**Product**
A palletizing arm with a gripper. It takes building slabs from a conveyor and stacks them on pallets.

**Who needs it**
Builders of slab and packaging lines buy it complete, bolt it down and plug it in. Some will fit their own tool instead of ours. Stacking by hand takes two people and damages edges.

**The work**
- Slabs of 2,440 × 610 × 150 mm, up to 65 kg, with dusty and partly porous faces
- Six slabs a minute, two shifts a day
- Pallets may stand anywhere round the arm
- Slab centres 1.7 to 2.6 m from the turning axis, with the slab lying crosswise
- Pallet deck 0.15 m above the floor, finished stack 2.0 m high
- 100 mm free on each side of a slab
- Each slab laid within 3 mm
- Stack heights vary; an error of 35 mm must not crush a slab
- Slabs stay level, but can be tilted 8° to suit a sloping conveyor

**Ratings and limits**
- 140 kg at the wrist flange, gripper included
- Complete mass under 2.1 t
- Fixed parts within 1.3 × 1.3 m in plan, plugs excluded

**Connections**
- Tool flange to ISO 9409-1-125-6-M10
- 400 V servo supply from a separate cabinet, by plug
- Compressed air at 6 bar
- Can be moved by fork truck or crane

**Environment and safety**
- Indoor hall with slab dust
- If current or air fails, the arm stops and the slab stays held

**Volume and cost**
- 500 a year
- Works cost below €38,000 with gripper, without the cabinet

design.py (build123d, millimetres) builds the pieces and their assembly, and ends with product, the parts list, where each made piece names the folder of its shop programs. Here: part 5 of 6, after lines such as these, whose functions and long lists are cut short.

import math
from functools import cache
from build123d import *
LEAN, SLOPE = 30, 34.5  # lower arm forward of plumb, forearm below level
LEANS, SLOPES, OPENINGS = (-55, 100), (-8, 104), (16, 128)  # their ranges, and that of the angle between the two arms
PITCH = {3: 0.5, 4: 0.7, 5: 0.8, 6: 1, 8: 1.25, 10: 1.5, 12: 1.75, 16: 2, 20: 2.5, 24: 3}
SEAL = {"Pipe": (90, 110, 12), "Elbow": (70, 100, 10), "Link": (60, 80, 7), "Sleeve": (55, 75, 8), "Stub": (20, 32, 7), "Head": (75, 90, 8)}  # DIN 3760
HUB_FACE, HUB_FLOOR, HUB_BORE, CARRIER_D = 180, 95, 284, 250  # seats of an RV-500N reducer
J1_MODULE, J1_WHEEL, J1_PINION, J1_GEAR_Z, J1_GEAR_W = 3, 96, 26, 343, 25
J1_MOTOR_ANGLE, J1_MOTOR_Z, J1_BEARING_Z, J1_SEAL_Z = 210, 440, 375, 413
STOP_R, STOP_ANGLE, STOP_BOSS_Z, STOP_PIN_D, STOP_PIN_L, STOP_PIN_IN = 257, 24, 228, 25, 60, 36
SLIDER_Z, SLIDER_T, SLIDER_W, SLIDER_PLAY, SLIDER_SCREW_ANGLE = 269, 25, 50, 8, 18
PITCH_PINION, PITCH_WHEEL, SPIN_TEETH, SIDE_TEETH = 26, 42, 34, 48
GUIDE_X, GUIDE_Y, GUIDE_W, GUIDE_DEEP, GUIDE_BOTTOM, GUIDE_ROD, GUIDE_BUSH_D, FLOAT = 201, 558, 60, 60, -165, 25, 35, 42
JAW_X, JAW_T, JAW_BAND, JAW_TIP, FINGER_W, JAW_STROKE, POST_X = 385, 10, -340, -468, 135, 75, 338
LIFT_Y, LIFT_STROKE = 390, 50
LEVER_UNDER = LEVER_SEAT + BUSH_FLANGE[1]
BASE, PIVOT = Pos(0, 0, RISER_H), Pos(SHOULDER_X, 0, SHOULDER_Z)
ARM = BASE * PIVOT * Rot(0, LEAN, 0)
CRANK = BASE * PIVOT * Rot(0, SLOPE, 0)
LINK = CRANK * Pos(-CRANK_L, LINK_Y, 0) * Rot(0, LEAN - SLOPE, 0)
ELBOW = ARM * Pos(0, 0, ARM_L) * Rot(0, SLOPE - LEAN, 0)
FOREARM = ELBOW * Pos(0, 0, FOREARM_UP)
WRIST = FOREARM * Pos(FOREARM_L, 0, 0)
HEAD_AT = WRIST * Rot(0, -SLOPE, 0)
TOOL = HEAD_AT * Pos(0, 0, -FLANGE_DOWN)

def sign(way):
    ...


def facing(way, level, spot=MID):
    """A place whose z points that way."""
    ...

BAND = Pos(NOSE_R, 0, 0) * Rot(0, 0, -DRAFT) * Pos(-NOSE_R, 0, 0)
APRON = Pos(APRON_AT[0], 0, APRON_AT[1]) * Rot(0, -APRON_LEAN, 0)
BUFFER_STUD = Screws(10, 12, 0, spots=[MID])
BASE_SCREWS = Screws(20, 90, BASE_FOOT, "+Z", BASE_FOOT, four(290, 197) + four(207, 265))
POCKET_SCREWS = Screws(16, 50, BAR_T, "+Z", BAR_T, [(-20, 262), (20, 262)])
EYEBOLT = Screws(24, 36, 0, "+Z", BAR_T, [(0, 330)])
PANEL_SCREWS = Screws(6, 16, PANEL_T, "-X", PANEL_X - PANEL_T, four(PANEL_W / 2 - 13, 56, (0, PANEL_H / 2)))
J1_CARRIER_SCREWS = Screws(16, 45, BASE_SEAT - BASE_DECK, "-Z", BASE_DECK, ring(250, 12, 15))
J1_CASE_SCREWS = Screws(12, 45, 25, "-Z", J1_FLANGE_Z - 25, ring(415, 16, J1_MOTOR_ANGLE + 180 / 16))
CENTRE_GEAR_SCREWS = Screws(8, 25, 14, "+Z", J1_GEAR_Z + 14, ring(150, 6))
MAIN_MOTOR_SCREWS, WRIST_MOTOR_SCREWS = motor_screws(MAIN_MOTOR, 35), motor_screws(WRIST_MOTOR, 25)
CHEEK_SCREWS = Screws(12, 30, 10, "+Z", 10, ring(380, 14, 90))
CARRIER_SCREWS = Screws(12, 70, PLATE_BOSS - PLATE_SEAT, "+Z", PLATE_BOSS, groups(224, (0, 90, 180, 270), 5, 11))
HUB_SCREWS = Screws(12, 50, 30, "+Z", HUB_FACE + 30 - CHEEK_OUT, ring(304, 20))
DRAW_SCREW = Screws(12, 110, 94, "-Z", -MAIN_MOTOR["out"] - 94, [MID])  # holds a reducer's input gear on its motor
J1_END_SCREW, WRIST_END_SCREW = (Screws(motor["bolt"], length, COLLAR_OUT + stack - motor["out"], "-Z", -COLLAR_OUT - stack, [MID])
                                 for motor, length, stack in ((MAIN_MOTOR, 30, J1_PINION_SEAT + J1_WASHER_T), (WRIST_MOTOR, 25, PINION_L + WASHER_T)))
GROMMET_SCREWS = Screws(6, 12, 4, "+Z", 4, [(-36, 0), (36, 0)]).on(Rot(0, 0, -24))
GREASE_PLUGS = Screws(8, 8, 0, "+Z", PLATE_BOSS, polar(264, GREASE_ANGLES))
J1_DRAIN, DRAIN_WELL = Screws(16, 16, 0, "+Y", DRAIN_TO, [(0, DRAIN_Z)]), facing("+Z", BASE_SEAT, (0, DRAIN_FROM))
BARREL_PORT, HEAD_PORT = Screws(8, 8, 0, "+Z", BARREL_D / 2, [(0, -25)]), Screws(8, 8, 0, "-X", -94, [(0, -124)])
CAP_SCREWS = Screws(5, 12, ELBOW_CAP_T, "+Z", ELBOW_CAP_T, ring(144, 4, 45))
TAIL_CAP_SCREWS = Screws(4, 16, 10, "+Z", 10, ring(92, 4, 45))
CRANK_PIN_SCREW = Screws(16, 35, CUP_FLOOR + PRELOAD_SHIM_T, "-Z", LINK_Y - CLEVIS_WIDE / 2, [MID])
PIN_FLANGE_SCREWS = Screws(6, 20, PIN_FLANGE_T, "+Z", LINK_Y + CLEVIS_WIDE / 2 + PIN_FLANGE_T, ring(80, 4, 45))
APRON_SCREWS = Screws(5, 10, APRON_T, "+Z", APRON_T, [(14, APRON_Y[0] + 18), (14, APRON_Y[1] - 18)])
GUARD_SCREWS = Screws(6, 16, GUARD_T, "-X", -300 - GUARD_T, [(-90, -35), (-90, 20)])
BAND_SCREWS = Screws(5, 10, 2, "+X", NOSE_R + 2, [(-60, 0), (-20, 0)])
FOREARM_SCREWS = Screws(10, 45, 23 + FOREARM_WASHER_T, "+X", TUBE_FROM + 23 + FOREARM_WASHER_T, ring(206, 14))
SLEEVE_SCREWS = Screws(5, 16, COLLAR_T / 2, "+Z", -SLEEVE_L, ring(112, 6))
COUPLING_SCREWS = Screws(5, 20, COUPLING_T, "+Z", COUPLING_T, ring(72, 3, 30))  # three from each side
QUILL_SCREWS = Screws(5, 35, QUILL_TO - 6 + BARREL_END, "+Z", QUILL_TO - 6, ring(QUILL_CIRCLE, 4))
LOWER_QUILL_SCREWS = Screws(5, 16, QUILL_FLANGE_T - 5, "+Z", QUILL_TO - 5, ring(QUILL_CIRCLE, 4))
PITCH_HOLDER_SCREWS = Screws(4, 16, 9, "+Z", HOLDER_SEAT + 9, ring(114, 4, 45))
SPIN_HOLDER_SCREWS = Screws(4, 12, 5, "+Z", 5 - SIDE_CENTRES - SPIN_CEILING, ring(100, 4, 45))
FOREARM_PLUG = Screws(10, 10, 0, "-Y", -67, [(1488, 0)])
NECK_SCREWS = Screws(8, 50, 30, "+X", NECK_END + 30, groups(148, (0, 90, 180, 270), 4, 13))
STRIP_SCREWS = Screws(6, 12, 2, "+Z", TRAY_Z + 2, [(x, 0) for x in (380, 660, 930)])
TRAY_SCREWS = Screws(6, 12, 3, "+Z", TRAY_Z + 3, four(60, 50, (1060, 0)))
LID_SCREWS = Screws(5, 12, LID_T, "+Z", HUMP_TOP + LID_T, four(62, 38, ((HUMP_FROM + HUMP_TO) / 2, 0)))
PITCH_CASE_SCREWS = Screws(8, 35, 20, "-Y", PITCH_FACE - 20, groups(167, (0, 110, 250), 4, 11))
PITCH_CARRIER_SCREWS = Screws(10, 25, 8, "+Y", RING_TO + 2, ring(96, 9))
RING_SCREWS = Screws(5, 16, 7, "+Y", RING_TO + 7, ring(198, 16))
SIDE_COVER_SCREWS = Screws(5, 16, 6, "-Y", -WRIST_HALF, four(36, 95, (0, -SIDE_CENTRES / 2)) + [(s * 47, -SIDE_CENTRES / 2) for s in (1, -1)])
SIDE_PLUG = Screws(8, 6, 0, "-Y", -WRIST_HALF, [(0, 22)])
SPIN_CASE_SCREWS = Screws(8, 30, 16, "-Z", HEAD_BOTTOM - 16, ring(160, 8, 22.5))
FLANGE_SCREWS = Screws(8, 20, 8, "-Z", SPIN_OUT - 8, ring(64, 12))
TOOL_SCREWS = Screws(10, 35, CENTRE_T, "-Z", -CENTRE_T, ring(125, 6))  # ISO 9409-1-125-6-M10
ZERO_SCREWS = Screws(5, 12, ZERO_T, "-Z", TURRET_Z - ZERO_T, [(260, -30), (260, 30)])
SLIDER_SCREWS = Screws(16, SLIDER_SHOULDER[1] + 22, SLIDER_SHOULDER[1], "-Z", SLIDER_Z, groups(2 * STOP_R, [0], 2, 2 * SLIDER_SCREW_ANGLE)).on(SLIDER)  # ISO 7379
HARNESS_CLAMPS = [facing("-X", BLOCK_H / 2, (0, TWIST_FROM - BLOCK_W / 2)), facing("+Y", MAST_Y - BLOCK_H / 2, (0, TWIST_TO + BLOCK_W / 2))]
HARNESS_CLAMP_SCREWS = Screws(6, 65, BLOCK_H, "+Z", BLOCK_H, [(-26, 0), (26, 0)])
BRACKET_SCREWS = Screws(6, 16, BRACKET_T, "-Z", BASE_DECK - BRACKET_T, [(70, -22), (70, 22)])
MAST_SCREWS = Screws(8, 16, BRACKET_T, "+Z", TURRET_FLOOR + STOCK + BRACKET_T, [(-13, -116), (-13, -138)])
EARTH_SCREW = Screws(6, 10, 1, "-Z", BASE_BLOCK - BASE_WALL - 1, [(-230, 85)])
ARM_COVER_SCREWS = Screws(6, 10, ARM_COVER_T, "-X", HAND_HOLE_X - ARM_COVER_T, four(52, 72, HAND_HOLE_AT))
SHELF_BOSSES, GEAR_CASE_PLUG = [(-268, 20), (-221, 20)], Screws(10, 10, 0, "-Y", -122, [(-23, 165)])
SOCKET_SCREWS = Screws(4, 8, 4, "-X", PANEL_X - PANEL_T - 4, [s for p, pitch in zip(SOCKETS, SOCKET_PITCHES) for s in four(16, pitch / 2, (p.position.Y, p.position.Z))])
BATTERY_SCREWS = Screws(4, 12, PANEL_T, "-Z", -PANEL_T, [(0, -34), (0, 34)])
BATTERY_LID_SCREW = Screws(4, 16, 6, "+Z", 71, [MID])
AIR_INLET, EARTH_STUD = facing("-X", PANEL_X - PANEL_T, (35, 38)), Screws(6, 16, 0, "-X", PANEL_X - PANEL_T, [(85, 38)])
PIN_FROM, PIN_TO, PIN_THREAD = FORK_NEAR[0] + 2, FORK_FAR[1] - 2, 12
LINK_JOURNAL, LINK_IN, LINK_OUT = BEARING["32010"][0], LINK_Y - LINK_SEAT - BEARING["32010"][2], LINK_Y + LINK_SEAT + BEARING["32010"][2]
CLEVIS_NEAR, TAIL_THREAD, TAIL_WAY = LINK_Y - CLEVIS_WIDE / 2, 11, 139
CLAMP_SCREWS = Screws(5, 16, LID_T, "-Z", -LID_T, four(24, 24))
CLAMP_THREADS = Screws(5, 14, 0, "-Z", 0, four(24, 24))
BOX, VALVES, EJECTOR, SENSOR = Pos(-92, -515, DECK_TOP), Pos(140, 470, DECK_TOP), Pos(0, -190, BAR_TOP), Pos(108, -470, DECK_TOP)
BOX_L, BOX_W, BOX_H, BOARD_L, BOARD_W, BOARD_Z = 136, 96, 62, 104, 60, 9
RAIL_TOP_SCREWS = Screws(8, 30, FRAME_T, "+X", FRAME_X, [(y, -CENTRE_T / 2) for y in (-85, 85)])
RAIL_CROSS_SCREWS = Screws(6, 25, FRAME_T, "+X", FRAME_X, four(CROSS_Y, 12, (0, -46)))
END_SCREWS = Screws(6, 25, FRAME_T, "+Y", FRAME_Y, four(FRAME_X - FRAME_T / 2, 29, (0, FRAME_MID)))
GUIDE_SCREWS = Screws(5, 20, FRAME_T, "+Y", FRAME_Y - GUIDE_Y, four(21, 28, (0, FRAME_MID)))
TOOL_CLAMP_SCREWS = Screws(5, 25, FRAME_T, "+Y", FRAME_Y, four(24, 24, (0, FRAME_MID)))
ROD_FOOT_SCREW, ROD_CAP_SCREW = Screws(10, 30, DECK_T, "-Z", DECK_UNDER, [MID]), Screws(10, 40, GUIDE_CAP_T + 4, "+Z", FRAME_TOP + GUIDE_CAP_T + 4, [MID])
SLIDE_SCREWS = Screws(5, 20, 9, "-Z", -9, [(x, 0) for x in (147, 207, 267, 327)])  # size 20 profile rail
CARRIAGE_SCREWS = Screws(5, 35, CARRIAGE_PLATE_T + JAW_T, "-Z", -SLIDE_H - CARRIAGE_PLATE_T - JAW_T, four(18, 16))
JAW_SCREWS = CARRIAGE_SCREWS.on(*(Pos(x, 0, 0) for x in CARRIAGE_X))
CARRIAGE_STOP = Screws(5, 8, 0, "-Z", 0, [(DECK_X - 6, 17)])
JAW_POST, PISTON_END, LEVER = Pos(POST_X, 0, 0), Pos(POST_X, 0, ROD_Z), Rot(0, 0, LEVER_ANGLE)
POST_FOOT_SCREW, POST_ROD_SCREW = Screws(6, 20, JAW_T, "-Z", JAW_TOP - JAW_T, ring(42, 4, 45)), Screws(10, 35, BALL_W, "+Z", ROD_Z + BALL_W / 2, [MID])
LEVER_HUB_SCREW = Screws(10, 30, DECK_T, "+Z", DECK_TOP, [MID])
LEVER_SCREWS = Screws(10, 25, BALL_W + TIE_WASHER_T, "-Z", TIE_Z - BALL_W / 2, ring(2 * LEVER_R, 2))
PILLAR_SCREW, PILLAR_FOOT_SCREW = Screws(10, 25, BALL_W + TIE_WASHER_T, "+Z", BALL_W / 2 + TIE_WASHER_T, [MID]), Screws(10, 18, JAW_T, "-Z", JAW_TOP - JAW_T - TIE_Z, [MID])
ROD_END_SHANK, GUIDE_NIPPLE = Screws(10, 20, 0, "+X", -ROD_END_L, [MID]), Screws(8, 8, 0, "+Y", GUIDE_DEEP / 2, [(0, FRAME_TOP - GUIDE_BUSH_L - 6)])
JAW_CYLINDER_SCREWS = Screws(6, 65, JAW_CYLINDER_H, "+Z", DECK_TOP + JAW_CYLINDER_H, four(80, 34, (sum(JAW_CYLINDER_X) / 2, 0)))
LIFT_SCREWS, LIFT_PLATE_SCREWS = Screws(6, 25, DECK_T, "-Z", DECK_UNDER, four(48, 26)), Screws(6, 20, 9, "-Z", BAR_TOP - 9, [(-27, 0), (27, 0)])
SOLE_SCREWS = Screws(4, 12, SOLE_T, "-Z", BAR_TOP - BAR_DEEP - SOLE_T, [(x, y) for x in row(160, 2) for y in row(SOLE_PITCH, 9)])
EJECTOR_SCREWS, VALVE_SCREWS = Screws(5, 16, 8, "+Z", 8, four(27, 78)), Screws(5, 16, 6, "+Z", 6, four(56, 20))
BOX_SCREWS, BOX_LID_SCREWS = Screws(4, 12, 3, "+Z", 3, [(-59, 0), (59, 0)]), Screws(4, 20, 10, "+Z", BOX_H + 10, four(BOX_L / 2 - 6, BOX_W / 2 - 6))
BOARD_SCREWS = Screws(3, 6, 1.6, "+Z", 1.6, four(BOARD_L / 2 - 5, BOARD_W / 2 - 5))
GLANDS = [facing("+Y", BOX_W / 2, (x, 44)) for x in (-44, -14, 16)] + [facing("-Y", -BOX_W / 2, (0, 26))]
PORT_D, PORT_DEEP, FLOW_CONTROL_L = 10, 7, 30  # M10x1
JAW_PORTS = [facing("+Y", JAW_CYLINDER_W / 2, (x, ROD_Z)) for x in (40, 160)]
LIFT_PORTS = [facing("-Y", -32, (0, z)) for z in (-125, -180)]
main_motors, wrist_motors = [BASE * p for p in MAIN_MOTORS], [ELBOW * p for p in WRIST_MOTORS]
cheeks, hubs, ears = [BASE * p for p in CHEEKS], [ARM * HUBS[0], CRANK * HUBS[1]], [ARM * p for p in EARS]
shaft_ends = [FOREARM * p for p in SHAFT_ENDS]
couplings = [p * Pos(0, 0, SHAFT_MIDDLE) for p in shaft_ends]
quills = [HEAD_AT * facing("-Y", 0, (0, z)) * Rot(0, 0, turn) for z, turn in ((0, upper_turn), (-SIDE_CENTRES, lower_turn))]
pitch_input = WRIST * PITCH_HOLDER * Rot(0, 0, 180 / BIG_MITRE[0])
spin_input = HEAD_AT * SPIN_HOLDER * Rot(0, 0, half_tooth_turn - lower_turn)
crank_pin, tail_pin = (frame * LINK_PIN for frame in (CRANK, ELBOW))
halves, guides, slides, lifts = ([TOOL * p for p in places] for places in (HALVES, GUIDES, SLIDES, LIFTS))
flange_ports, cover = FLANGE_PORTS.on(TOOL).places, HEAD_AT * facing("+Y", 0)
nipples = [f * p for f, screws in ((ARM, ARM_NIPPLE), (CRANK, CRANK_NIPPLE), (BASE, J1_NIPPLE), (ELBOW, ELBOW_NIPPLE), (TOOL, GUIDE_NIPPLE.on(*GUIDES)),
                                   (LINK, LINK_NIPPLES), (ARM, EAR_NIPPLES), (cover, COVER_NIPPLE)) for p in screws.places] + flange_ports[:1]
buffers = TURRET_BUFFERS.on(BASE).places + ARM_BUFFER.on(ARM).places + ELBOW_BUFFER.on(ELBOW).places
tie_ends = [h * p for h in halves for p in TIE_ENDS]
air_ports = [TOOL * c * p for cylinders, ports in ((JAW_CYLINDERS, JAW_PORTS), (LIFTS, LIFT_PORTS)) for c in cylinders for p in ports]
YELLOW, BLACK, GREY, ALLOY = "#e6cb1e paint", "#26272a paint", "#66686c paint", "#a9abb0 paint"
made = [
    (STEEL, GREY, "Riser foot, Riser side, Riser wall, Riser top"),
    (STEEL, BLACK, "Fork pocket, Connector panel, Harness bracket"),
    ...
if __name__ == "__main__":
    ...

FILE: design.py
    screw_sets = {
        "Base screw": BASE_SCREWS, "Pocket screw": POCKET_SCREWS, "Panel screw": PANEL_SCREWS, "Socket screw": SOCKET_SCREWS, "Battery screw": BATTERY_SCREWS,
        "Earth stud": EARTH_STUD, "Turret carrier screw": J1_CARRIER_SCREWS, "Turret case screw": J1_CASE_SCREWS, "Centre gear screw": CENTRE_GEAR_SCREWS,
        "Hub screw": HUB_SCREWS, "Cheek screw": CHEEK_SCREWS, "Carrier screw": CARRIER_SCREWS, "Grease plug": GREASE_PLUGS, "Main motor screw": MAIN_MOTOR_SCREWS,
        "Preload screw": CRANK_PIN_SCREW, "Tail cap screw": TAIL_CAP_SCREWS, "Elbow cap screw": CAP_SCREWS, "Band screw": BAND_SCREWS, "Guard screw": GUARD_SCREWS,
        "Gear case plug": GEAR_CASE_PLUG, "Wrist motor screw": WRIST_MOTOR_SCREWS, "Forearm screw": FOREARM_SCREWS, "Strip screw": STRIP_SCREWS,
        "Tray screw": TRAY_SCREWS, "Lid screw": LID_SCREWS, "Arm clamp screw": CLAMP_SCREWS, "Neck screw": NECK_SCREWS, "Pitch case screw": PITCH_CASE_SCREWS,
        "Ring screw": RING_SCREWS, "Pitch carrier screw": PITCH_CARRIER_SCREWS, "Side cover screw": SIDE_COVER_SCREWS, "Side plug": SIDE_PLUG,
        "Spin case screw": SPIN_CASE_SCREWS, "Flange screw": FLANGE_SCREWS, "Tool screw": TOOL_SCREWS, "Rail top screw": RAIL_TOP_SCREWS,
        "Rail cross screw": RAIL_CROSS_SCREWS, "End screw": END_SCREWS, "Tool clamp screw": TOOL_CLAMP_SCREWS, "Guide screw": GUIDE_SCREWS,
        "Rod foot screw": ROD_FOOT_SCREW, "Rod cap screw": ROD_CAP_SCREW, "Slide screw": SLIDE_SCREWS, "Jaw screw": JAW_SCREWS, "Post foot screw": POST_FOOT_SCREW,
        "Post rod screw": POST_ROD_SCREW, "Jaw cylinder screw": JAW_CYLINDER_SCREWS, "Lift screw": LIFT_SCREWS, "Lift plate screw": LIFT_PLATE_SCREWS,
        "Sole screw": SOLE_SCREWS, "Ejector screw": EJECTOR_SCREWS, "Valve screw": VALVE_SCREWS, "Box screw": BOX_SCREWS, "Box lid screw": BOX_LID_SCREWS,
        "Board screw": BOARD_SCREWS, "Zero screw": ZERO_SCREWS, "Bracket screw": BRACKET_SCREWS, "Mast screw": MAST_SCREWS, "Battery lid screw": BATTERY_LID_SCREW,
        "Earth screw": EARTH_SCREW, "Draw screw": DRAW_SCREW, "Harness clamp screw": HARNESS_CLAMP_SCREWS, "Grommet screw": GROMMET_SCREWS,
        "Arm cover screw": ARM_COVER_SCREWS, "Turret end screw": J1_END_SCREW, "Wrist end screw": WRIST_END_SCREW, "Sleeve screw": SLEEVE_SCREWS,
        "Coupling screw": COUPLING_SCREWS, "Quill screw": QUILL_SCREWS, "Lower quill screw": LOWER_QUILL_SCREWS, "Pitch holder screw": PITCH_HOLDER_SCREWS,
        "Spin holder screw": SPIN_HOLDER_SCREWS, "Pin flange screw": PIN_FLANGE_SCREWS, "Apron screw": APRON_SCREWS, "Lever hub screw": LEVER_HUB_SCREW,
        "Lever screw": LEVER_SCREWS, "Pillar screw": PILLAR_SCREW, "Pillar foot screw": PILLAR_FOOT_SCREW}
    bearings = {"Centre": "ball bearing 61824", "Support": "ball bearing 6020-2RS", "Link": "tapered roller bearing 32010 X", "Elbow": "tapered roller bearing 32014 X",
                "Pitch": "ball bearing 6910-2RS C3", "Head": "ball bearing 6815-2RS", "Spin": "ball bearing 6202-2RS C3", "Quill": "ball bearing 6202 C3",
                "Steady": "ball bearing 6006-2RS, greased for life", "Input": "ball bearing 6005", "Tip": "ball bearing 6902"}

    def thread(male, d, pitch, length, place=Pos()):
        return [{"male": male, "d": d, "pitch": pitch, "from": place.position, "to": (place * Pos(0, 0, -length)).position}]

    # Each unit by its trade name; its parts as (piece, finish, grams, threads)
    units = {
        "AC servo motor 400 V 5.5 kW, 40 N m stall, 115 N m peak, 4000 rpm, with 90 V spring brake of 50 N m and absolute encoder": [
            ("Main motor", BLACK, 19000), ("Main rotor", "steel", 8000, J1_END_SCREW.threads()), ("Main brake", "steel", 3500), ("Main encoder", "#b01e32 plastic", 1000)],
        "AC servo motor 400 V 2.5 kW, 10 N m stall, 32 N m peak, 4000 rpm, with 90 V spring brake of 12 N m and absolute encoder": [
            ("Wrist motor", BLACK, 6000), ("Wrist rotor", "steel", 2400, WRIST_END_SCREW.threads()), ("Wrist brake", "steel", 1000), ("Wrist encoder", "#b01e32 plastic", 500)],
        "hollow cycloidal reducer RV-320C, ratio 35.61, with main bearings, seal and case O-ring": [
            ("Turret reducer case", BLACK, 31000), ("Turret reducer carrier", "steel", 45000, J1_CARRIER_SCREWS.threads()),
            ("Turret reducer input", "steel", 4500, CENTRE_GEAR_SCREWS.threads())],
        "cycloidal reducer RV-500N, ratio 192.75 on J2 and 159 on J3, with input gear, main bearings, seal and case O-ring": [
            ("Shoulder reducer case", "blackened steel", 18000), ("Shoulder reducer carrier", "steel", 37000, CARRIER_SCREWS.threads()), ("Shoulder reducer input", "steel", 2000)],
        "cycloidal reducer RV-60N, ratio 102.17, with main bearings, seal, and input gear machined to order": [
            ("Pitch reducer case", "blackened steel", 4200, PITCH_CASE_SCREWS.threads()), ("Pitch reducer carrier", "steel", 4100, PITCH_CARRIER_SCREWS.threads()),
            ("Pitch reducer input", "steel", 400)],
        "cycloidal reducer of 410 N m, ratio 51, with main bearings, seal, and input gear machined to order": [
            ("Spin reducer case", BLACK, 3700), ("Spin reducer carrier", "steel", 3300, FLANGE_SCREWS.threads()), ("Spin reducer input", "steel", 330)],
        "ground spiral mitre gear, module 2.5, 36 teeth, left hand, keyed bore 45": [("Large mitre gear", "steel", 540)],
        "ground spiral mitre gear, module 2.5, 36 teeth, right hand, keyed bore 25": [("Input mitre gear", "steel", 520)],
        "ground spiral mitre gear, module 2.5, 18 teeth, left hand, keyed bore 15": [("Small mitre pinion", "steel", 95)],
        "ground spiral mitre gear, module 2.5, 18 teeth, right hand, keyed bore 15": [("Small mitre gear", "steel", 95)],
        "self-locking bearing nut GUK M70x2": [("Elbow locknut", "steel", 240, thread(False, 70, 2, -14))],
        "self-locking bearing nut GUK M50x1.5": [("Tail locknut", "steel", 160, thread(False, LINK_JOURNAL, 1.5, -13))],
        **{"rubber NBR shaft seal {}x{}x{}".format(*SEAL[name]): [(f"{name} seal", "black rubber", grams)] for name, grams in zip(SEAL, (45, 45, 20, 22, 5, 20))},
        "bonded seal M5, steel with an NBR lip, 9x1": [("Bonded seal", "zinc steel", 0.3)],
        "rubber NBR slit cable grommet 48x12 with a two-hole flange": [("Grommet", "black rubber", 55)],
        "rubber NR buffer 50x15 on a steel plate, stud M10": [("Buffer", "black rubber", 70, thread(True, BUFFER_STUD.size, PITCH[BUFFER_STUD.size], BUFFER_STUD.length))],
        "eyebolt DIN 580 M24": [("Eyebolt", "blackened steel", 800, thread(True, EYEBOLT.size, PITCH[EYEBOLT.size], EYEBOLT.length))],
        "parallel key DIN 6885 8x7x18": [("Large key", "steel", 7)],
        "parallel key DIN 6885 5x5x14": [("Small key", "steel", 3)],
        "circlip DIN 471 15x1": [("Circlip", "blackened steel", 0.7)],
        "circlip DIN 471 25x1.2": [("Input circlip", "blackened steel", 1.9)],
        "circlip DIN 471 30x1.5": [("Steady circlip", "blackened steel", 3.3)],
        "lower half of a block clamp DIN 3015-1, group 5, with a rubber liner for 27 mm": [("Harness clamp", "black plastic", 35)],
        "upper half of a block clamp DIN 3015-1, group 5, with cover plate and a rubber liner for 27 mm": [("Harness clamp cap", "black plastic", 75)],
        "shoulder screw ISO 7379 20x30, M16": [("Slider screw", "blackened steel", 180, thread(True, 16, PITCH[16], SLIDER_SCREWS.length - SLIDER_SCREWS.grip, Pos(0, 0, -SLIDER_SCREWS.grip)))],
        "hardened locating pin DIN 6321 B 20x18": [("Round locator", "steel", 53)],
        "hardened locating pin DIN 6321 C 20x18, flattened": [("Flat locator", "steel", 45)],
        "shim ring DIN 988 15x21x1": [("Shim ring", "steel", 1.3)],
        "shim ring DIN 988 22x28, chosen about 1 thick": [("Tip shim", "steel", 1.8)],
        "shim ring DIN 988 15x21, chosen from 0.5 to 1.5 thick": [("Mitre shim", "steel", 1.3)],
        "shim ring 25x32, chosen from 0.5 to 1.5 thick": [("Input shim", "steel", 2.4)],
        "shim ring DIN 988 45x55, chosen from 0.5 to 1.5 thick": [("Large shim", "steel", 6)],
        "linear ball bushing KH2540-PP, sealed": [("Guide bush", "steel", 66)],
        "maintenance-free rod end, bore 10, male M10, with locknut": [
            ("Rod end", "zinc steel", 55, thread(True, 10, PITCH[10], ROD_END_SHANK.length, ROD_END_SHANK.places[0])), ("Rod end ball", "steel", 17)],
        "PTFE-lined flanged bush ISO 3547 30x34x16": [("Lever bush", "steel", 30)],
        "hexagon spacer M5 x 20": [("Carriage stop", "zinc steel", 8, thread(True, 5, PITCH[5], CARRIAGE_STOP.length))],
        "one-way flow control valve, meter-out, M10x1, push-in for 6 mm tube": [("Flow control", "nickel", 25, thread(True, PORT_D, 1, PORT_DEEP))],
        "push-in fitting for 6 mm tube, M10x1": [("Blow-off fitting", "nickel", 12, thread(True, PORT_D, 1, PORT_DEEP))],
        "hexagon spacer M8 x 60": [("Tie post", "zinc steel", 70, thread(True, 8, PITCH[8], 12))],
        "grease nipple DIN 71412 M8": [("Grease nipple", "zinc steel", 5, thread(True, 8, PITCH[8], 8))],
        "heavy-duty bulkhead socket, size 24B, leading earth contact, crimp modules: three 4 x 40 A 830 V, one 8 x 16 A 400 V, one 12 x 10 A 250 V": [
            ("Power socket", "aluminium", 380)],
        "heavy-duty bulkhead socket, size 10B, crimp insert 42 x 10 A 250 V": [("Signal socket", "aluminium", 190)],
        "battery case for four D cells, with lid, resettable fuse of 0.5 A and two-pole socket": [
            ("Battery box", "black plastic", 120, BATTERY_SCREWS.threads() + BATTERY_LID_SCREW.threads()), ("Battery lid", "black plastic", 25)],
        "alkaline D cell 1.5 V": [("Cell", "steel", 140)],
        "push-in bulkhead union for 8 mm tube, M14x1": [("Air union", "nickel", 22, thread(True, 14, 1, 8))],
        "M12 panel socket, 12 pins, M14x1": [("Tool socket", "nickel", 15, thread(True, 14, 1, 8))],
        "clamp for corrugated conduit of 50 mm": [("Conduit clamp", "black plastic", 150, CLAMP_THREADS.threads())],
        "profile rail guide, size 20, 225 long, two carriages": [("Profile rail", "steel", 500), ("Carriage", "blackened steel", 300, CARRIAGE_SCREWS.threads())],
        "flat air cylinder, oval piston equal to bore 63, stroke 75, adjustable air cushions at both ends, extended rod, 10 bar": [
            ("Jaw cylinder", "aluminium", 1500, [t for p in JAW_PORTS for t in thread(False, PORT_D, 1, PORT_DEEP + 2, p)]),
            ("Jaw piston", "chrome", 600, ROD_END_SHANK.on(PISTON_END).threads())],
        "guided air cylinder, bore 40, stroke 50, 10 bar": [
            ("Lift cylinder", "aluminium", 1900, LIFT_SCREWS.threads() + [t for p in LIFT_PORTS for t in thread(False, PORT_D, 1, PORT_DEEP + 2, p)]),
            ("Lift piston", "chrome", 950, LIFT_PLATE_SCREWS.threads())],
        "valve manifold 24 V, 1 W a coil: two bistable 5/2 valves with twin outlets behind a non-return valve and a hand dump valve, one 3/2 normally open, one 2/2 normally shut": [
            ("Valve block", "aluminium", 950), ("Dump knob", "red plastic", 10)],
        "multi-stage vacuum ejector with silencer, non-return flap, and 24 V switches for vacuum and supply pressure in series": [("Ejector", "black plastic", 650)],
        "diffuse light sensor M18x1, 24 V PNP": [("Slab sensor", "nickel", 50, thread(True, 18, 1, 30))],
        "aluminium junction box 136x96x72, IP65": [
            ("Junction box", ALLOY, 330, BOX_LID_SCREWS.threads() + BOARD_SCREWS.on(Pos(0, 0, BOARD_Z)).threads() + [t for p in GLANDS for t in thread(False, 12, 1.5, 3, p)]),
            ("Junction lid", ALLOY, 130)],
        "cable gland M12x1.5 for cable of 4 to 7 mm": [("Gland", "black plastic", 5, thread(True, 12, 1.5, 8))],
    }
    pieces = {name: {"folder": name.lower().replace(" ", "_"), "material": material, "finish": finish} for material, finish, names in made for name in names.split(", ")}
    pieces |= {name: {"bought": f"ISO4762 M{s.size}x{s.length}", "finish": "blackened steel"} for name, s in screw_sets.items()}
    pieces |= {f"{name} bearing {side}": {"bought": kind, "material": "bearing steel 100Cr6", "finish": "steel"} for name, kind in bearings.items() for side in ("inner", "outer")}
    pieces |= {part[0]: {"bought": unit, **dict(zip(("finish", "grams", "threads"), part[1:]))} for unit, parts in units.items() for part in parts}
    pieces |= {"Main O-ring": {"bought": "ORING 115x3"}, "Wrist O-ring": {"bought": "ORING 110x3"}, "Tool dowel": {"bought": "ISO2338 10x24"},
               "Base O-ring": {"bought": "ORING 145x3"}, "Sleeve O-ring": {"bought": "ORING 90x3"}, "Earth nut": {"bought": "ISO4032 M6"},
               "Cover O-ring": {"bought": "ORING 63x3"}, "Quill O-ring": {"bought": "ORING 44x3"}, "Flange O-ring": {"bought": "ORING 44x3"},
               "Stop pin": {"bought": f"ISO2338 {STOP_PIN_D}x{STOP_PIN_L}"}, "Tie washer": {"bought": "ISO7089 M10"},
               "Forearm washer": {"bought": "ISO7089 M10"}}  # of the hard grade, 300 HV
    pieces |= {name: {"bought": f"ISO4026 M{s.size}x{s.length}"} for name, s in (("Drain plug", J1_DRAIN), ("Port plug", BARREL_PORT), ("Forearm plug", FOREARM_PLUG))}
    for name in ("Grommet", *(f"{name} seal" for name in SEAL)):
        pieces[name]["material"] = "rubber NBR"
    pieces["Buffer"]["material"] = "rubber NR"
    for name in ("Circlip", "Input circlip", "Steady circlip"):
        pieces[name] |= {"material": "spring steel", "flexible": True}
    for name in ("Rail top screw", "Rail cross screw", "End screw", "Guide screw", "Tool clamp screw", "Rod cap screw", "Box lid screw"):
        pieces[name]["finish"] = "zinc steel"
    pieces["Elbow pin"]["threads"] = thread(True, 70, 2, -PIN_THREAD, Pos(0, 0, PIN_FROM)) + thread(True, 70, 2, PIN_THREAD, Pos(0, 0, PIN_TO))
    pieces["Tail pin"]["threads"] = thread(True, LINK_JOURNAL, 1.5, TAIL_THREAD, Pos(0, 0, LINK_IN - 2))

    def copies(text):
        """Copies by name: "Quill" is the first, "Quill 2" the second, "Quill 1-2" both. Screws count by sets, and a bearing stands for its two rings."""
        found = []
        for item in text.split(", "):
            name, span = item.rsplit(" ", 1) if item[-1].isdigit() else (item, "1")
            first, last = int(span.split("-")[0]), int(span.split("-")[-1])
            size = len(screw_sets[name].places) if name in screw_sets else 1
            kinds = [f"{name} inner", f"{name} outer"] if name.endswith("bearing") else [name]
            found += [f"{kind}-{k + 1}" for k in range((first - 1) * size, last * size) for kind in kinds]
        return found

    # ------------------------------------------------------------ what moves
    bodies = {
        "base": "Riser foot, Base",
        "turret": "Turret, Turret reducer case, Turret case screw, Centre bearing outer, Pipe seal, Shoulder reducer carrier 1-2, Motor plate 1-2, Cheek screw 1-2, "
                  "Carrier screw 1-2, Grease nipple 3, Grease plug 1-2, Main motor 1-3, Main brake 1-3, Main encoder 1-3, Main O-ring 1-5, Main motor screw 1-3, Grommet 1-2, "
                  "Grommet screw 1-2, Zero plate, Zero screw, Harness mast, Mast screw, Harness clamp 2, Harness clamp cap 2, Harness clamp screw 2, Tie post 2-3, Buffer 1-4, Slider screw 1-2",
        "stop slider": "Stop slider, Stop lug",
        "centre gear": "Centre gear, Turret reducer input, Centre gear screw, Centre bearing inner",
        "J1 rotor": "Main rotor, Turret pinion, Turret end washer, Turret end screw",
        "J2 rotor": "Main rotor 2, Shoulder reducer input, Draw screw",
        "J3 rotor": "Main rotor 3, Shoulder reducer input 2, Draw screw 2",
        "lower arm": "Lower arm, Shoulder reducer case, Hub screw, Support bearing outer, Elbow bearing outer 1-2, Elbow seal 1-2, Elbow cap 1-2, Elbow cap screw 1-2, "
                     "Tie post 4, Arm cover, Arm cover screw, Grease nipple, Grease nipple 11-12, Buffer 5, Fork apron, Apron screw",
        "crank": "Crank, Shoulder reducer case 2, Hub screw 2, Support bearing inner, Crank pin, Pin flange screw, Preload cup, Preload shim, Preload screw, Link bearing inner 1-2, Grease nipple 2",
        "link": "Link, Link bearing outer 1-4, Link seal 1-3, Tail cap, Tail cap screw, Grease nipple 9-10",
        "forearm": "Forearm, Elbow housing, Elbow pin, Elbow bearing inner 1-2, Elbow locknut 1-2, Tail pin, Tail locknut, Link bearing inner 3-4, Elbow band, Band screw, "
                   "Motor guard, Guard screw, Gear case plug, Wrist motor 1-2, Wrist brake 1-2, Wrist encoder 1-2, Wrist O-ring 1-2, Wrist motor screw 1-2, Forearm screw, "
                   "Forearm washer 1-14, Forearm plug, Rear sleeve, Shaft sleeve, Sleeve screw 1-2, Sleeve O-ring 1-2, Pitch bearing outer 1-4, Strip cover, Strip screw, "
                   "Hose tray, Tray screw, Hump lid, Lid screw, Tool socket, Air union 2, Conduit clamp, Arm clamp screw, Wrist housing, Neck screw, Pitch reducer case, "
                   "Pitch case screw, Pitch holder, Pitch holder screw, Input bearing outer, Quill, Quill screw, Quill bearing outer 1-2, Head bearing inner, Tie post 5-6, "
                   "Grease nipple 4, Port plug, Drain plug 2, Buffer 6, Sleeve seal 1-2, Quill O-ring, Bonded seal 1-4",
        "J4 rotor": "Wrist rotor, Pitch pinion, Wrist end washer, Wrist end screw",
        "J5 rotor": "Wrist rotor 2, Spin pinion, Wrist end washer 2, Wrist end screw 2",
        "pitch shaft": "Pitch tube 1-2, Pitch stub 1-2, Coupling flange 1-2, Coupling screw 1-2, Steady bearing outer, Pitch bearing inner 1-4, Bearing spacer 1-2, "
                       "Spin bearing outer 1-2, Large key 1-2, Pitch gear, Large mitre gear, Large shim, Stub seal 1-2",
        "spin shaft": "Spin tube 1-2, Spin stub 1-2, Steady journal, Steady bearing inner, Steady circlip, Spin bearing inner 1-2, Small key 1-2, Shim ring, Spin gear, "
                      "Small mitre pinion, Mitre shim 1-2, Circlip 1-2",
        "pitch input": "Pitch reducer input, Input mitre gear, Input shim 1-2, Large key 3, Input circlip, Input bearing inner, Tip bearing inner",
        "head": "Wrist head, Pitch reducer carrier, Ring cover, Ring screw, Pitch carrier screw, Tip bearing outer, Tip shim, Head bearing outer, Lower quill, Lower quill screw, "
                "Quill bearing outer 3-4, Side cover, Side cover screw, Side plug, Spin holder, Spin holder screw, Spin bearing outer 3, Spin reducer case, Spin case screw, Port plug 2, "
                "Head seal, Cover O-ring, Grease nipple 13",
        "cross shaft": "Quill shaft, Quill bearing inner 1-2, Small key 3-4, Shim ring 2, Side gear, Small mitre gear, Mitre shim 3-4, Circlip 3-4",
        "lower shaft": "Quill shaft 2, Quill bearing inner 3-4, Small key 5-6, Shim ring 3, Side gear 2, Small mitre gear 2, Mitre shim 5-6, Circlip 5-6",
        "spin input": "Spin reducer input, Small mitre pinion 2, Mitre shim 7-8, Small key 7, Circlip 7, Spin bearing inner 3, Tip bearing inner 2",
        "tool": "Tool flange, Spin reducer carrier, Flange screw, Tip bearing outer 2, Tip shim 2, Tool dowel, Centre plate, Centring ring, Tool screw, Side rail 1-2, "
                "Cross member 1-2, End plate 1-2, Rail top screw 1-2, Rail cross screw 1-2, End screw 1-2, Conduit clamp 2, Tool clamp screw, Guide block 1-4, Guide bush 1-8, "
                "Grease nipple 5-8, Tag 1-4, Guide screw 1-4, Flange O-ring, Grease nipple 14, Port plug 3",
        "deck": "Deck, Guide rod 1-4, Guide cap 1-4, Rod foot screw 1-4, Rod cap screw 1-4, Profile rail 1-4, Slide screw 1-4, Jaw cylinder 1-2, Jaw cylinder screw 1-2, "
                "Lift cylinder 1-2, Lift screw 1-2, Valve block, Valve screw, Slab sensor, Junction box, Junction lid, Box screw, Box lid screw, Gland 1-4, Tool board, Board screw, Tie post 7-11, "
                "Cap disc 1-4, Carriage stop 1-4, Flow control 1-8, Dump knob, Lever hub, Lever hub screw",
        "front jaw": "Jaw, Carriage 1-4, Carriage plate 1-2, Jaw screw 1-2, Finger pad 1-2, Jaw post, Post foot screw, Post rod screw, Rod end, Jaw piston, "
                     "Rod end ball, Rod end ball 4, Tie washer 2, Jaw pillar, Pillar screw, Pillar foot screw",
        "rear jaw": "Jaw 2, Carriage 5-8, Carriage plate 3-4, Jaw screw 3-4, Finger pad 3-4, Jaw post 2, Post foot screw 2, Post rod screw 2, Rod end 2, Jaw piston 2, "
                    "Rod end ball 2, Rod end ball 6, Tie washer 4, Jaw pillar 2, Pillar screw 2, Pillar foot screw 2",
        "lever": "Centring lever, Lever bush, Lever screw, Rod end ball 3, Rod end ball 5, Tie washer, Tie washer 3",
        "front tie": "Tie rod, Rod end 3-4",
        "rear tie": "Tie rod 2, Rod end 5-6",
        "suction bar": "Suction bar, Lift piston 1-2, Lift plate screw 1-2, Suction sole, Sole screw, Suction foam, Ejector, Ejector screw, Blow-off fitting",
    }

    def join(kind, these, those):
        a, b = copies(these), copies(those)
        return [[one, b[k * len(b) // len(a)], kind] for k, one in enumerate(a)]

    # Welds are MAG fillets on riser, pockets and stop lug, and TIG seams, dressed flush, on the drive tubes. The cable pipe is set in retaining compound.
    # The pivot caps, the side cover, the wrist's reducers, the suction sole and the ejector lie on a bead of flange sealant, which isn't drawn
    joins = [
        *join("weld", "Riser side 1-2, Riser wall 1-2", "Riser foot"), *join("weld", "Riser side 1-2, Riser wall 1-2", "Riser top"),
        *join("weld", "Riser wall 1-2, Riser wall 1-2", "Riser side 1-2"), *join("weld", "Fork pocket 1-4", "Pocket bar 1-4"), *join("weld", "Stop lug", "Stop slider"),
        *join("weld", "Pitch stub 1-2", "Pitch tube 1-2"), *join("weld", "Coupling flange 1-2", "Pitch tube 1-2"),
        *join("weld", "Spin stub 1-2", "Spin tube 1-2"), *join("weld", "Spin tube 1-2", "Steady journal"),
        *join("glue", "Cable pipe", "Base"), *join("press", "Pipe seal, Grommet 1-2", "Turret"), *join("press", "Centre bearing inner", "Turret reducer input"),
        *join("press", "Turret pinion, Pitch pinion, Spin pinion", "Main rotor, Wrist rotor 1-2"),
        *join("snap", "Circlip 1-2", "Spin stub 1-2"), *join("snap", "Circlip 3-6", "Quill shaft 1-2"),
        *join("snap", "Circlip 7, Input circlip, Steady circlip", "Spin reducer input, Pitch reducer input, Steady journal"),
        *join("press", "Elbow bearing outer 1-2, Elbow seal 1-2", "Lower arm"), *join("press", "Support bearing inner", "Crank"),
        *join("press", "Link bearing outer 1-4, Link seal 1-3", "Link"), *join("press", "Elbow pin, Tail pin", "Elbow housing"),
        *join("press", "Sleeve O-ring 1-2, Quill O-ring", "Rear sleeve, Shaft sleeve, Quill"),  # stretched into its groove
        *join("press", "Sleeve seal 1-2, Stub seal 1-2, Head seal", "Rear sleeve, Shaft sleeve, Pitch stub 1-2, Wrist head"),
        *join("press", "Round locator, Flat locator", "Riser top"), *join("press", "Stop pin, Lever bush", "Base, Centring lever"),
        *join("press", "Pitch bearing outer 3-4", "Shaft sleeve"), *join("press", "Pitch bearing inner 1-4", "Pitch stub 1-2"),
        *join("press", "Spin bearing outer 1-2", "Pitch stub 1-2"), *join("press", "Spin bearing inner 1-2, Steady bearing inner", "Spin stub 1-2, Steady journal"),
        *join("press", "Pitch gear, Large mitre gear", "Pitch stub 1-2"), *join("press", "Spin gear, Small mitre pinion", "Spin stub 1-2"),
        *join("press", "Input mitre gear, Input bearing inner, Tip bearing inner", "Pitch reducer input"),
        *join("press", "Small mitre pinion 2, Spin bearing inner 3, Tip bearing inner 2", "Spin reducer input"),
        *join("press", "Small mitre gear 1-2", "Quill shaft 1-2"), *join("press", "Side gear 1-2", "Quill shaft 1-2"),
        *join("press", "Quill bearing outer 1-4", "Quill, Lower quill"), *join("press", "Quill bearing inner 1-4", "Quill shaft 1-2"),
        *join("press", "Head bearing outer", "Wrist head"), *join("press", "Tool dowel, Centring ring", "Tool flange, Centre plate"),
        *join("press", "Guide bush 1-8", "Guide block 1-4, Guide block 1-4"),
        *join("glue", "Tag 1-4", "Guide block 1-4"), *join("glue", "Finger pad 1-4", "Jaw 1-2"), *join("glue", "Suction foam", "Suction sole")]

    def way_of(frame, way):
        return (frame * facing(way, sign(way))).position - frame.position

    def joint(name, on, moves, frame, way="+Z", span=None, kind="hinge", **more):
        return {"name": name, "type": kind, "on": on, "moves": moves, "at": frame.position, "axis": way_of(frame, way), **({"range": span} if span else {}), **more}

    # J3 is given at the elbow, as the angle between the arms; its motor turns the crank, and the controller counts it from level
    # J4 is given against the forearm, from 20 degrees behind its normal to 112 ahead; the controller keeps the flange within 10 of plumb
    # Each range is the robot's own; in the cell, limits in the controller keep the gripper off riser, floor and forearm, and a fence guards arm and crank
    opening = 90 + LEAN - SLOPE
    leans, slopes, closings = [a - LEAN for a in LEANS], [a - SLOPE for a in SLOPES], [opening - a for a in OPENINGS[::-1]]

    joints = [
        joint("J1", "base", "turret", BASE, "+Z", [-180, 180]),
        joint("J2", "turret", "lower arm", ARM, "+Y", leans, after={"J3": slopes[0] - leans[0]}),
        joint("J3", "lower arm", "forearm", ELBOW, "+Y", closings),
        joint("J4", "forearm", "head", WRIST, "+Y", [SLOPE - 112, SLOPE + 20]),
        joint("J5", "head", "tool", TOOL, "+Z", [-360, 360]),
        joint("crank", "turret", "crank", CRANK * Pos(0, HUB_FACE, 0), "+Y", slopes),
        joint("crank pin", "crank", "link", LINK, "+Y"),
        joint("stop slider", "turret", "stop slider", BASE * Pos(0, 0, SLIDER_Z), "+Z", [-SLIDER_PLAY, SLIDER_PLAY]),
        joint("centre gear", "turret", "centre gear", BASE * Pos(0, 0, J1_BEARING_Z)),
        *(joint(f"J{k + 1} rotor", "turret" if k < 3 else "forearm", f"J{k + 1} rotor", p) for k, p in enumerate(main_motors + wrist_motors)),
        joint("pitch shaft", "forearm", "pitch shaft", shaft_ends[0]),
        joint("spin shaft", "forearm", "spin shaft", shaft_ends[0]),  # its bearings are inside the pitch shaft
        joint("pitch input", "forearm", "pitch input", pitch_input),
        joint("cross shaft", "head", "cross shaft", quills[0]),  # counted from the head, as its gears are; its bearings are in the forearm's quill
        joint("lower shaft", "head", "lower shaft", quills[1]),
        joint("spin input", "head", "spin input", spin_input),
        joint("float", "tool", "deck", guides[0], "+Z", [0, FLOAT], "slide", holds_by="load"),
        joint("front jaw", "deck", "front jaw", slides[0], "-X", [0, JAW_STROKE], "slide"),
        joint("rear jaw", "deck", "rear jaw", slides[2], "-X", [0, JAW_STROKE], "slide"),
        joint("lever", "deck", "lever", TOOL * Pos(0, 0, LEVER_UNDER)),
        joint("front tie", "lever", "front tie", tie_ends[0]),
        joint("rear tie", "lever", "rear tie", tie_ends[2]),
        joint("suction", "deck", "suction bar", lifts[0], "-Z", [0, LIFT_STROKE], "slide")]

    def couple(follows, drive, between, ratio, unit=False):
        return {"follows": follows, "drive": drive, "between": copies(between), "ratio": ratio, **({"unit": True} if unit else {})}

    couples = [
        couple("centre gear", "J1", "Turret reducer input, Turret reducer carrier", -35.61, True),
        couple("J1 rotor", "centre gear", "Turret pinion, Centre gear", -J1_WHEEL / J1_PINION),
        couple("J2 rotor", "J2", "Shoulder reducer input, Shoulder reducer case", 191.75, True),
        couple("J3 rotor", "crank", "Shoulder reducer input 2, Shoulder reducer case 2", -158, True),
        couple("pitch input", "J4", "Pitch reducer input, Pitch reducer carrier", 102.17, True),
        couple("pitch shaft", "pitch input", "Large mitre gear, Input mitre gear", -1),
        couple("J4 rotor", "pitch shaft", "Pitch pinion, Pitch gear", -PITCH_WHEEL / PITCH_PINION),
        couple("spin input", "J5", "Spin reducer input, Spin reducer carrier", -51, True),
        couple("lower shaft", "spin input", "Small mitre gear 2, Small mitre pinion 2", -1),
        couple("cross shaft", "lower shaft", "Side gear 1-2", -1),
        couple("spin shaft", "cross shaft", "Small mitre pinion, Small mitre gear", -1),  # a differential: J4 adds its own angle to this shaft's
        couple("J5 rotor", "spin shaft", "Spin pinion, Spin gear", -1)]

    def drive(name, by, rated, peak, speed, **more):
        return {"joint": name, "by": copies(by), "rated": rated, "peak": peak, "speed": speed, **more}

    # The reducers' ratings, which motor and gearing reach at 80% efficiency; the cylinders on their rod side at 6 bar.
    # Through link and crank, J3's drive bears the forearm's moment about the elbow, so J2's bears only the rest of the moment at the shoulder
    drives = [
        drive("J1", "Main motor, Main rotor", 3130, 7840, 140, brake=True),
        drive("J2", "Main motor 2, Main rotor 2", 4900, 12250, 115, brake=True),
        drive("J3", "Main motor 3, Main rotor 3", 4900, 12250, 135, brake=True, **{"with": "J2"}),
        drive("J4", "Wrist motor, Wrist rotor", 600, 1500, 135, brake=True),
        drive("J5", "Wrist motor 2, Wrist rotor 2", 400, 900, 420, brake=True, **{"with": "J4"}),
        drive("front jaw", "Jaw cylinder, Jaw piston", 3340, 3340, 300),  # both jaw cylinders, which the lever ties together, at the speed that their flow controls set
        drive("suction", "Lift cylinder, Lift piston", 1260, 1260, 300)]  # both lift cylinders together

    # ------------------------------------------------------------ order of assembly
    def put(frame, way, travel, *sets):
        """One step for each set of copies, all from the same side."""
        return [{"put": [s] if s[0] == "@" else copies(s), "from": way_of(frame, way), "travel": travel} for s in sets]

    def one_by_one(frame, way, travel, text):
        return [{"put": [name], "from": way_of(frame, way), "travel": travel} for name in copies(text)]

    def group(name, first, *steps):
        return [{"group": name, "steps": [{"put": [first] if first[0] == "@" else copies(first)}, *sum(steps, [])]}]

    def motor(size, k):
        return f"{size} motor {k}, {size} rotor {k}, {size} brake {k}, {size} encoder {k}"

    def shoulder_steps(k):
        return (group(f"shoulder motor {k}", motor("Main", k + 1), put(cheeks[k - 1], "-Z", 130, f"Shoulder reducer input {k}", f"Draw screw {k}"))
                + put(cheeks[k - 1], "+Z", 220, f"Shoulder reducer case {k}, Shoulder reducer carrier {k}", f"Hub screw {k}", f"Main O-ring {k + 3}", f"Motor plate {k}",
                      f"Carrier screw {k}", f"Cheek screw {k}", f"Grease plug {k}", f"Main O-ring {k + 1}", f"@shoulder motor {k}", f"Main motor screw {k + 1}"))

    def sleeve_group(k, name):
        end = shaft_ends[k - 1]
        return group(f"sleeve {k}", name, put(end, "-Z", 40, f"Pitch bearing {2 * k - 1}", f"Sleeve seal {k}"), put(end, "+Z", 130, f"Bearing spacer {k}", f"Pitch bearing {2 * k}", f"Sleeve O-ring {k}"))

    def shaft_steps(k, shims, *gears):
        end = shaft_ends[k - 1]
        return (put(end, "+Z", 200, f"@sleeve {k}", f"Sleeve screw {k}", f"Stub seal {k}", f"Spin bearing {k}", shims)
                + put(end, "+X", 60, f"Large key {k}, Small key {k}") + put(end, "+Z", 60, *gears, f"Circlip {k}"))

    def quill_group(k, name, *seals):
        at = quills[k - 1]
        return group(f"quill {k}", f"Quill shaft {k}", put(at, "-Z", 110, name, f"Quill bearing {2 * k - 1}", f"Mitre shim {2 * k + 2}", *seals),
                     put(at, "+Z", 40, f"Quill bearing {2 * k}", f"Shim ring {k + 1}"), put(at, "+X", 30, f"Small key {2 * k + 1}-{2 * k + 2}"),
                     put(at, "-Z", 30, f"Small mitre gear {k}", f"Mitre shim {2 * k + 1}", f"Circlip {2 * k + 1}"), put(at, "+Z", 30, f"Side gear {k}", f"Circlip {2 * k + 2}"))

    def input_group(name, at, bearing, shim, key, mitre, front_shim, clip, tip):
        return group(f"{name.lower()} input", f"{name} reducer input", put(at, "-Z", 45, bearing, f"{name} holder", shim), put(at, "+X", 4, key),
                     put(at, "-Z", 30, mitre, front_shim, clip), put(at, "+Z", 20, tip))

    def screwed_in(name, first, places, travel=20):
        return [step for k, place in enumerate(places) for step in put(place, "+Z", travel, f"{name} {first + k}")]

    order = sum([
        group("spin shaft", "Steady journal", *(put(p, "+Z", 30, f"Spin tube {k + 1}", f"Spin stub {k + 1}") for k, p in enumerate(shaft_ends)),
              put(FOREARM, "+X", 950, "Steady bearing", "Steady circlip")),
        *(group(f"pitch half {k + 1}", f"Coupling flange {k + 1}", put(p, "+Z", 30, f"Pitch tube {k + 1}", f"Pitch stub {k + 1}")) for k, p in enumerate(shaft_ends)),
        group("shafts", "@spin shaft", *(put(p, "+Z", 950, f"@pitch half {k + 1}") for k, p in enumerate(shaft_ends)), screwed_in("Coupling screw", 1, couplings, 30)),
        group("stop slider", "Stop slider", put(BASE, "-Z", 20, "Stop lug")),
        group("turret drive", "Turret reducer case, Turret reducer carrier, Turret reducer input", put(BASE, "+Z", 60, "Centre gear", "Centre gear screw", "Centre bearing"),
              put(BASE, "+Z", 110, "Turret"), put(BASE, "-Z", 130, "Turret case screw", "Zero plate", "Zero screw", "@stop slider", "Slider screw 1-2")),
        [{"put": copies("Base")}], put(BASE, "+Z", 260, "Cable pipe, Stop pin", "Base O-ring", "@turret drive"), put(BASE, "-Z", 220, "Turret carrier screw"),
        put(BASE, "+Y", 20, "Drain plug"), put(BASE, "+Z", 40, "Pipe seal", "Grease nipple 3"), screwed_in("Buffer", 1, buffers[:4]),
        put(BASE, "+Z", 600, "Harness mast, Tie post 2-3", "Mast screw"), put(BASE, "-Z", 170, "Tie post, Earth screw, Harness bracket", "Bracket screw"),
        group("panel", "Connector panel", put(BASE, "-X", 30, "Power socket, Signal socket, Battery box, Air union, Earth stud", "Socket screw"),
              put(BASE, "+X", 20, "Battery screw, Earth nut")),
        put(BASE, "-X", 80, "@panel", "Panel screw", "Cell 1-4", "Battery lid", "Battery lid screw"),
        group("turret motor", motor("Main", 1), put(BASE, "-Z", 90, "Turret pinion", "Turret end washer", "Turret end screw")),
        put(BASE, "+Z", 300, "Main O-ring", "@turret motor", "Main motor screw"),
        group("link", "Link", put(LINK, "+Y", 40, "Link bearing, Link bearing 3", "Link seal, Link seal 3"), put(LINK, "-Y", 40, "Link bearing 2, Link bearing 4", "Link seal 2"),
              screwed_in("Grease nipple", 9, nipples[8:10])),
        group("crank", "Crank", put(CRANK, "-Y", 40, "Support bearing")),
        group("lower arm", "Lower arm", put(ARM, "-X", 200, "Tie post 4"), screwed_in("Buffer", 5, buffers[4:5]), put(ARM, "+Y", 200, "@crank"),
              screwed_in("Grease nipple", 1, nipples[:2]), screwed_in("Grease nipple", 11, nipples[10:12]), put(ARM * APRON, "+Z", 300, "Fork apron", "Apron screw")),
        put(BASE, "+Z", 500, "@lower arm"), shoulder_steps(1), shoulder_steps(2),
        group("elbow", "Elbow housing", put(ELBOW * Rot(0, 48, 0), "+X", 60, "Elbow band"), put(ELBOW * BAND, "+X", 30, "Band screw"), put(ELBOW, "-Y", 30, "Gear case plug"),
              put(ELBOW, "-Z", 30, "Tie post 5"), put(ELBOW, "+Z", 30, "Tie post 6"), put(ELBOW, "+Y", 150, "Grease nipple 4, Tail pin", "Drain plug 2"),
              screwed_in("Buffer", 6, buffers[5:])),
        put(ARM, "+Z", 250, "@elbow"), put(ARM, "+Y", 420, "Elbow pin"),
        *(put(ears[k - 1], "+Z", 80, f"Elbow seal {k}", f"Elbow bearing {k}", f"Elbow locknut {k}", f"Elbow cap {k}", f"Elbow cap screw {k}") for k in (1, 2)),
        # The link slides onto the tail pin, which is warm and dry by then, and swings into the clevis
        [{"put": ["@link"], "from": (0, -1, 0), "travel": 90, "turn": {"at": tail_pin.position, "axis": (0, 1, 0), "angle": 10}}],
        put(LINK, "+Y", 150, "Crank pin", "Pin flange screw"),
        put(LINK, "-Y", 45, "Preload shim", "Preload cup, Tail locknut", "Preload screw, Tail cap", "Tail cap screw"),
        sleeve_group(1, "Rear sleeve"), sleeve_group(2, "Shaft sleeve"),
        group("forearm", "Forearm", put(FOREARM, "+X", 1800, "@shafts"), shaft_steps(2, "Large shim, Mitre shim 2", "Large mitre gear", "Small mitre pinion", "Mitre shim"),
              shaft_steps(1, "Shim ring", "Pitch gear", "Spin gear"), put(FOREARM, "-Y", 20, "Forearm plug")),
        put(FOREARM, "+X", 260, "@forearm"), one_by_one(FOREARM, "+X", 50, "Forearm washer 1-14, Forearm screw"),
        put(FOREARM, "+X", 220, "Wrist housing"), one_by_one(FOREARM, "+X", 50, "Neck screw"),
        put(HEAD_AT, "-Z", 260, "Wrist head"), quill_group(1, "Quill", "Quill O-ring"), quill_group(2, "Lower quill"),
        put(HEAD_AT, "-Y", 130, "Head seal", "Head bearing", "@quill 1", "Bonded seal 1-4", "Quill screw", "@quill 2", "Lower quill screw"),
        input_group("Pitch", pitch_input, "Input bearing", "Input shim 2", "Large key 3", "Input mitre gear", "Input shim", "Input circlip", "Tip bearing"),
        put(WRIST, "+Y", 120, "@pitch input", "Pitch holder screw", "Pitch reducer case, Pitch reducer carrier"), one_by_one(WRIST, "-Y", 45, "Pitch case screw")[:-2],
        [{"put": [name], "path": [(0, -45, 0), (-150, 0, 0)]} for name in copies("Pitch case screw")[-2:]],
        put(WRIST, "+Y", 40, "Tip shim, Cover O-ring", "Ring cover", "Ring screw, Pitch carrier screw, Grease nipple 13"),
        put(HEAD_AT, "-Y", 30, "Side cover", "Side cover screw, Side plug"), put(WRIST, "+Z", 20, "Port plug"), put(HEAD_AT, "-X", 20, "Port plug 2"),
        input_group("Spin", spin_input, "Spin bearing 3", "Mitre shim 8", "Small key 7", "Small mitre pinion 2", "Mitre shim 7", "Circlip 7", "Tip bearing 2"),
        put(TOOL, "-Z", 90, "@spin input", "Spin holder screw", "Spin reducer case, Spin reducer carrier", "Spin case screw", "Tip shim 2, Flange O-ring", "Tool flange",
            "Flange screw, Tool dowel"), screwed_in("Grease nipple", 14, flange_ports[:1]), screwed_in("Port plug", 3, flange_ports[1:]),
        *(group(f"wrist motor {k}", motor("Wrist", k), put(ELBOW, "+X", 60, pinion, f"Wrist end washer {k}", f"Wrist end screw {k}"))
          for k, pinion in ((1, "Pitch pinion"), (2, "Spin pinion"))),
        put(ELBOW, "-X", 200, "Wrist O-ring 1-2", "@wrist motor 1", "@wrist motor 2", "Wrist motor screw 1-2"), put(ELBOW, "-X", 80, "Motor guard", "Guard screw"),
        # The arm's harness is laid into the open clamps, and then they are shut
        *(put(BASE * p, "+Z", 70, f"Harness clamp {k + 1}") for k, p in enumerate(HARNESS_CLAMPS)),
        *(put(BASE * p, "+Z", 70, f"Harness clamp cap {k + 1}", f"Harness clamp screw {k + 1}") for k, p in enumerate(HARNESS_CLAMPS)),
        *(put(cheeks[k - 1], "+Z", 40, f"Grommet {k}", f"Grommet screw {k}") for k in (1, 2)), put(ARM, "-X", 30, "Arm cover", "Arm cover screw"),
        group("lid", "Hump lid", put(FOREARM, "+Z", 30, "Tool socket, Air union 2, Conduit clamp"), put(FOREARM, "-Z", 30, "Arm clamp screw")),
        put(FOREARM, "+Z", 50, "@lid", "Lid screw", "Strip cover, Hose tray", "Strip screw, Tray screw"),
        group("riser", "Riser foot", put(BASE, "+Z", 100, "Riser wall 1-2", "Riser side 1-2", "Riser top", "Round locator, Flat locator")),
        put(BASE, "-Z", 100, "@riser"), one_by_one(BASE, "+Z", 100, "Base screw"),  # a crane lowers the arm onto the riser
        *(group(f"pocket {k}", f"Pocket bar {k}", put(BASE, "+Z", 30, f"Fork pocket {k}")) for k in range(1, 5)),
        put(BASE, "+Z", 50, "@pocket 1", "@pocket 2", "@pocket 3", "@pocket 4"), one_by_one(BASE, "+Z", 120, "Pocket screw 1-4"),         [{"put": copies(f"Eyebolt {k}"), "path": [(0, 0, 40), (side * 150, 0, 0)]} for k, side in enumerate((1, -1, -1, 1), 1)],  # in from the side, under the motors
        *(group(f"tie {k}", f"Tie rod {k}", *(put(tie_ends[n - 3], "+X", 30, f"Rod end {n}, Rod end ball {n}") for n in (2 * k + 1, 2 * k + 2)),
                put(TOOL, "-Z", 20, f"Jaw pillar {k}"), put(TOOL, "+Z", 30, f"Tie washer {2 * k}", f"Pillar screw {k}")) for k in (1, 2)),
        group("lever", "Centring lever", put(TOOL, "-Z", 40, "Lever bush", "Lever hub", "Tie washer, Tie washer 3", "@tie 1", "@tie 2", "Lever screw")),
        group("deck", "Deck", put(TOOL, "-Z", 40, "Profile rail 1-4", "Slide screw 1-4"), put(TOOL, "+X", 160, "Carriage 1-4"), put(TOOL, "-X", 160, "Carriage 5-8"),
              put(TOOL, "+Z", 70, "Guide rod 1-4, Tie post 7-11, Slab sensor, Junction box", "Valve block, Dump knob", "Lift cylinder 1-2, Lift piston 1-2", "Jaw cylinder 1-2, Jaw piston 1-2",
                  "Jaw cylinder screw 1-2, Valve screw, Box screw", "Tool board", "Board screw"),
              *(put(TOOL * BOX * p, "+Z", 15, f"Gland {k + 1}") for k, p in enumerate(GLANDS)),
              screwed_in("Flow control", 1, air_ports), put(TOOL, "-Z", 40, "@lever"), put(TOOL, "+Z", 70, "Lever hub screw"),
              put(TOOL, "-Z", 40, "Rod foot screw 1-4, Lift screw 1-2, Carriage stop 1-4", "Suction bar", "Lift plate screw 1-2", "Suction sole", "Sole screw", "Suction foam",
                  "Carriage plate 1-4", "Jaw 1-2", "Jaw screw 1-4, Pillar foot screw 1-2"),
              put(TOOL, "+Z", 80, "Blow-off fitting", "Ejector", "Ejector screw"),
              *(put(p, "+X", 40, f"Rod end {k}, Rod end ball {k}", f"Jaw post {k}") + put(p, "-X", 20, f"Finger pad {2 * k - 1}-{2 * k}") for k, p in zip((1, 2), halves)),
              put(TOOL, "-Z", 30, "Post foot screw 1-2"), put(TOOL, "+Z", 40, "Post rod screw 1-2")),
        group("frame", "Centre plate", put(TOOL, "+Z", 20, "Centring ring"), put(TOOL, "-Z", 30, "Cross member 1-2"),
              *(put(p, "+X", 40, f"Side rail {k}", f"Rail top screw {k}, Rail cross screw {k}") for k, p in zip((1, 2), halves)),
              *(put(p, "+Y", 40, f"End plate {k}", f"End screw {k}") for k, p in zip((1, 2), halves)),
              put(TOOL, "+Z", 140, "Guide block 1-4, Conduit clamp 2", "Guide bush 1-4"), put(TOOL, "-Z", 50, "Guide bush 5-8"),
              put(TOOL, "+Y", 30, "Guide screw 1-2, Tool clamp screw, Tag 1-2, Grease nipple 5-6"), put(TOOL, "-Y", 30, "Guide screw 3-4, Tag 3-4, Grease nipple 7-8")),
        put(TOOL, "-Z", 60, "@frame", "Tool screw"), put(TOOL, "-Z", 200, "@deck"),
        put(TOOL, "+Z", 40, "Guide cap 1-4", "Cap disc 1-4", "Rod cap screw 1-4", "Junction lid", "Box lid screw")], [])

    # ------------------------------------------------------------ wiring and air
    # The cabinet, which is left out, holds the five servo amplifiers, the brake outputs, and the two contactors that its stop buttons open.
    # Power socket: 400 V to J1 to J3 on the 40 A contacts 1 to 12 (18 A at stall torque, 52 A peak) and to J4 and J5 on the 16 A contacts 13 to 20 (6 A, 18 A peak),
    # 90 V DC at 0.4 A to each brake on the 10 A contacts 21 to 30, and earth on the leading contact.
    # Signal socket: 5 V at 0.3 A and a serial pair for each encoder, 6 V from the four cells, and the tool's 24 V at 0.5 A with six outputs and two inputs.
    # The fused tool board feeds the ejector's switches and the slab sensor, and passes the outputs on to four valves. Air at 6 bar enters at the panel.
    # To let a slab go, SUCK stops the ejector and BLOW fills the bar behind its flap: the 0.5 l that this takes pass the hose in 0.15 s.
    # Without current nothing moves: the jaws' valve (SHUT, OPEN) and the lift's (DOWN, UP) stay as they stand, the vacuum stays on and the blow-off shut.
    # Without air, a non-return valve keeps the jaws' grip and HELD stops the arm. The red knob shuts the cylinders' air off and vents them, so that jaws and bar move by hand.
    # J1 twists the harness between two clamps on its axis, 530 mm apart: 340 degrees a metre. So the motors are fed by single PTFE wires,
    # which lie loose there and in sleeves elsewhere, and the thin screened signal cables are of a grade for 360.
    # Each motor case has its earth core, and a strap joins the base to the panel's stud.
    def via(frame, *points):
        return [(frame * Pos(p)).position for p in points]

    def end(on, by, place, **more):
        return {"on": on, "by": by, "at": place.position, "out": way_of(place, "+Z"), "row": way_of(place, "+X"), **more}

    def hold(kind, copy, frame, spot, way):
        return {kind: copy, "at": via(frame, spot)[0], "along": way_of(frame, way)}

    def behind(place, depth):
        return place * facing("-Z", -depth)

    def hose(size, start, stop):
        return {"kind": f"red PU hose {size}x{size - 2}", "d": size, "from": start, "to": stop}

    def motor_wires(k):
        size, amps = (4, 18) if k < 4 else (1.5, 6)
        lines = [(f"U{k}", size, "black", amps), (f"V{k}", size, "brown", amps), ("PE", size, "green-yellow", 0), (f"W{k}", size, "grey", amps),
                 (f"BK{k}+", 0.5, "red", 0.4), (f"BK{k}-", 0.5, "blue", 0.4)]
        pins = [*range(4 * k - 3, 4 * k + 1), 19 + 2 * k, 20 + 2 * k]
        return [[net, f"power.{pins[n]}", f"m{k}.{n + 1}", f"{mm2} mm2 {colour} PTFE flex 600 V", a] for n, (net, mm2, colour, a) in enumerate(lines)]

    def encoder_cable(k):
        lines = [("+5V", "red", 0.3), ("GND", "blue", 0.3), (f"SD{k}+", "green", 0.02), (f"SD{k}-", "yellow", 0.02), ("+6V", "pink", 0.01), ("BAT-", "grey", 0.01)]
        return {"kind": "6x0.25 twisted-pair screened torsion robot cable", "d": 6.4, "from": "signal", "to": f"e{k}",
                "cores": [[net, str(6 * k - 5 + n), str(n + 1), colour, a] for n, (net, colour, a) in enumerate(lines)]}

    def sleeved(*runs):
        return [{"via": run, "cover": "sleeve"} for run in runs]
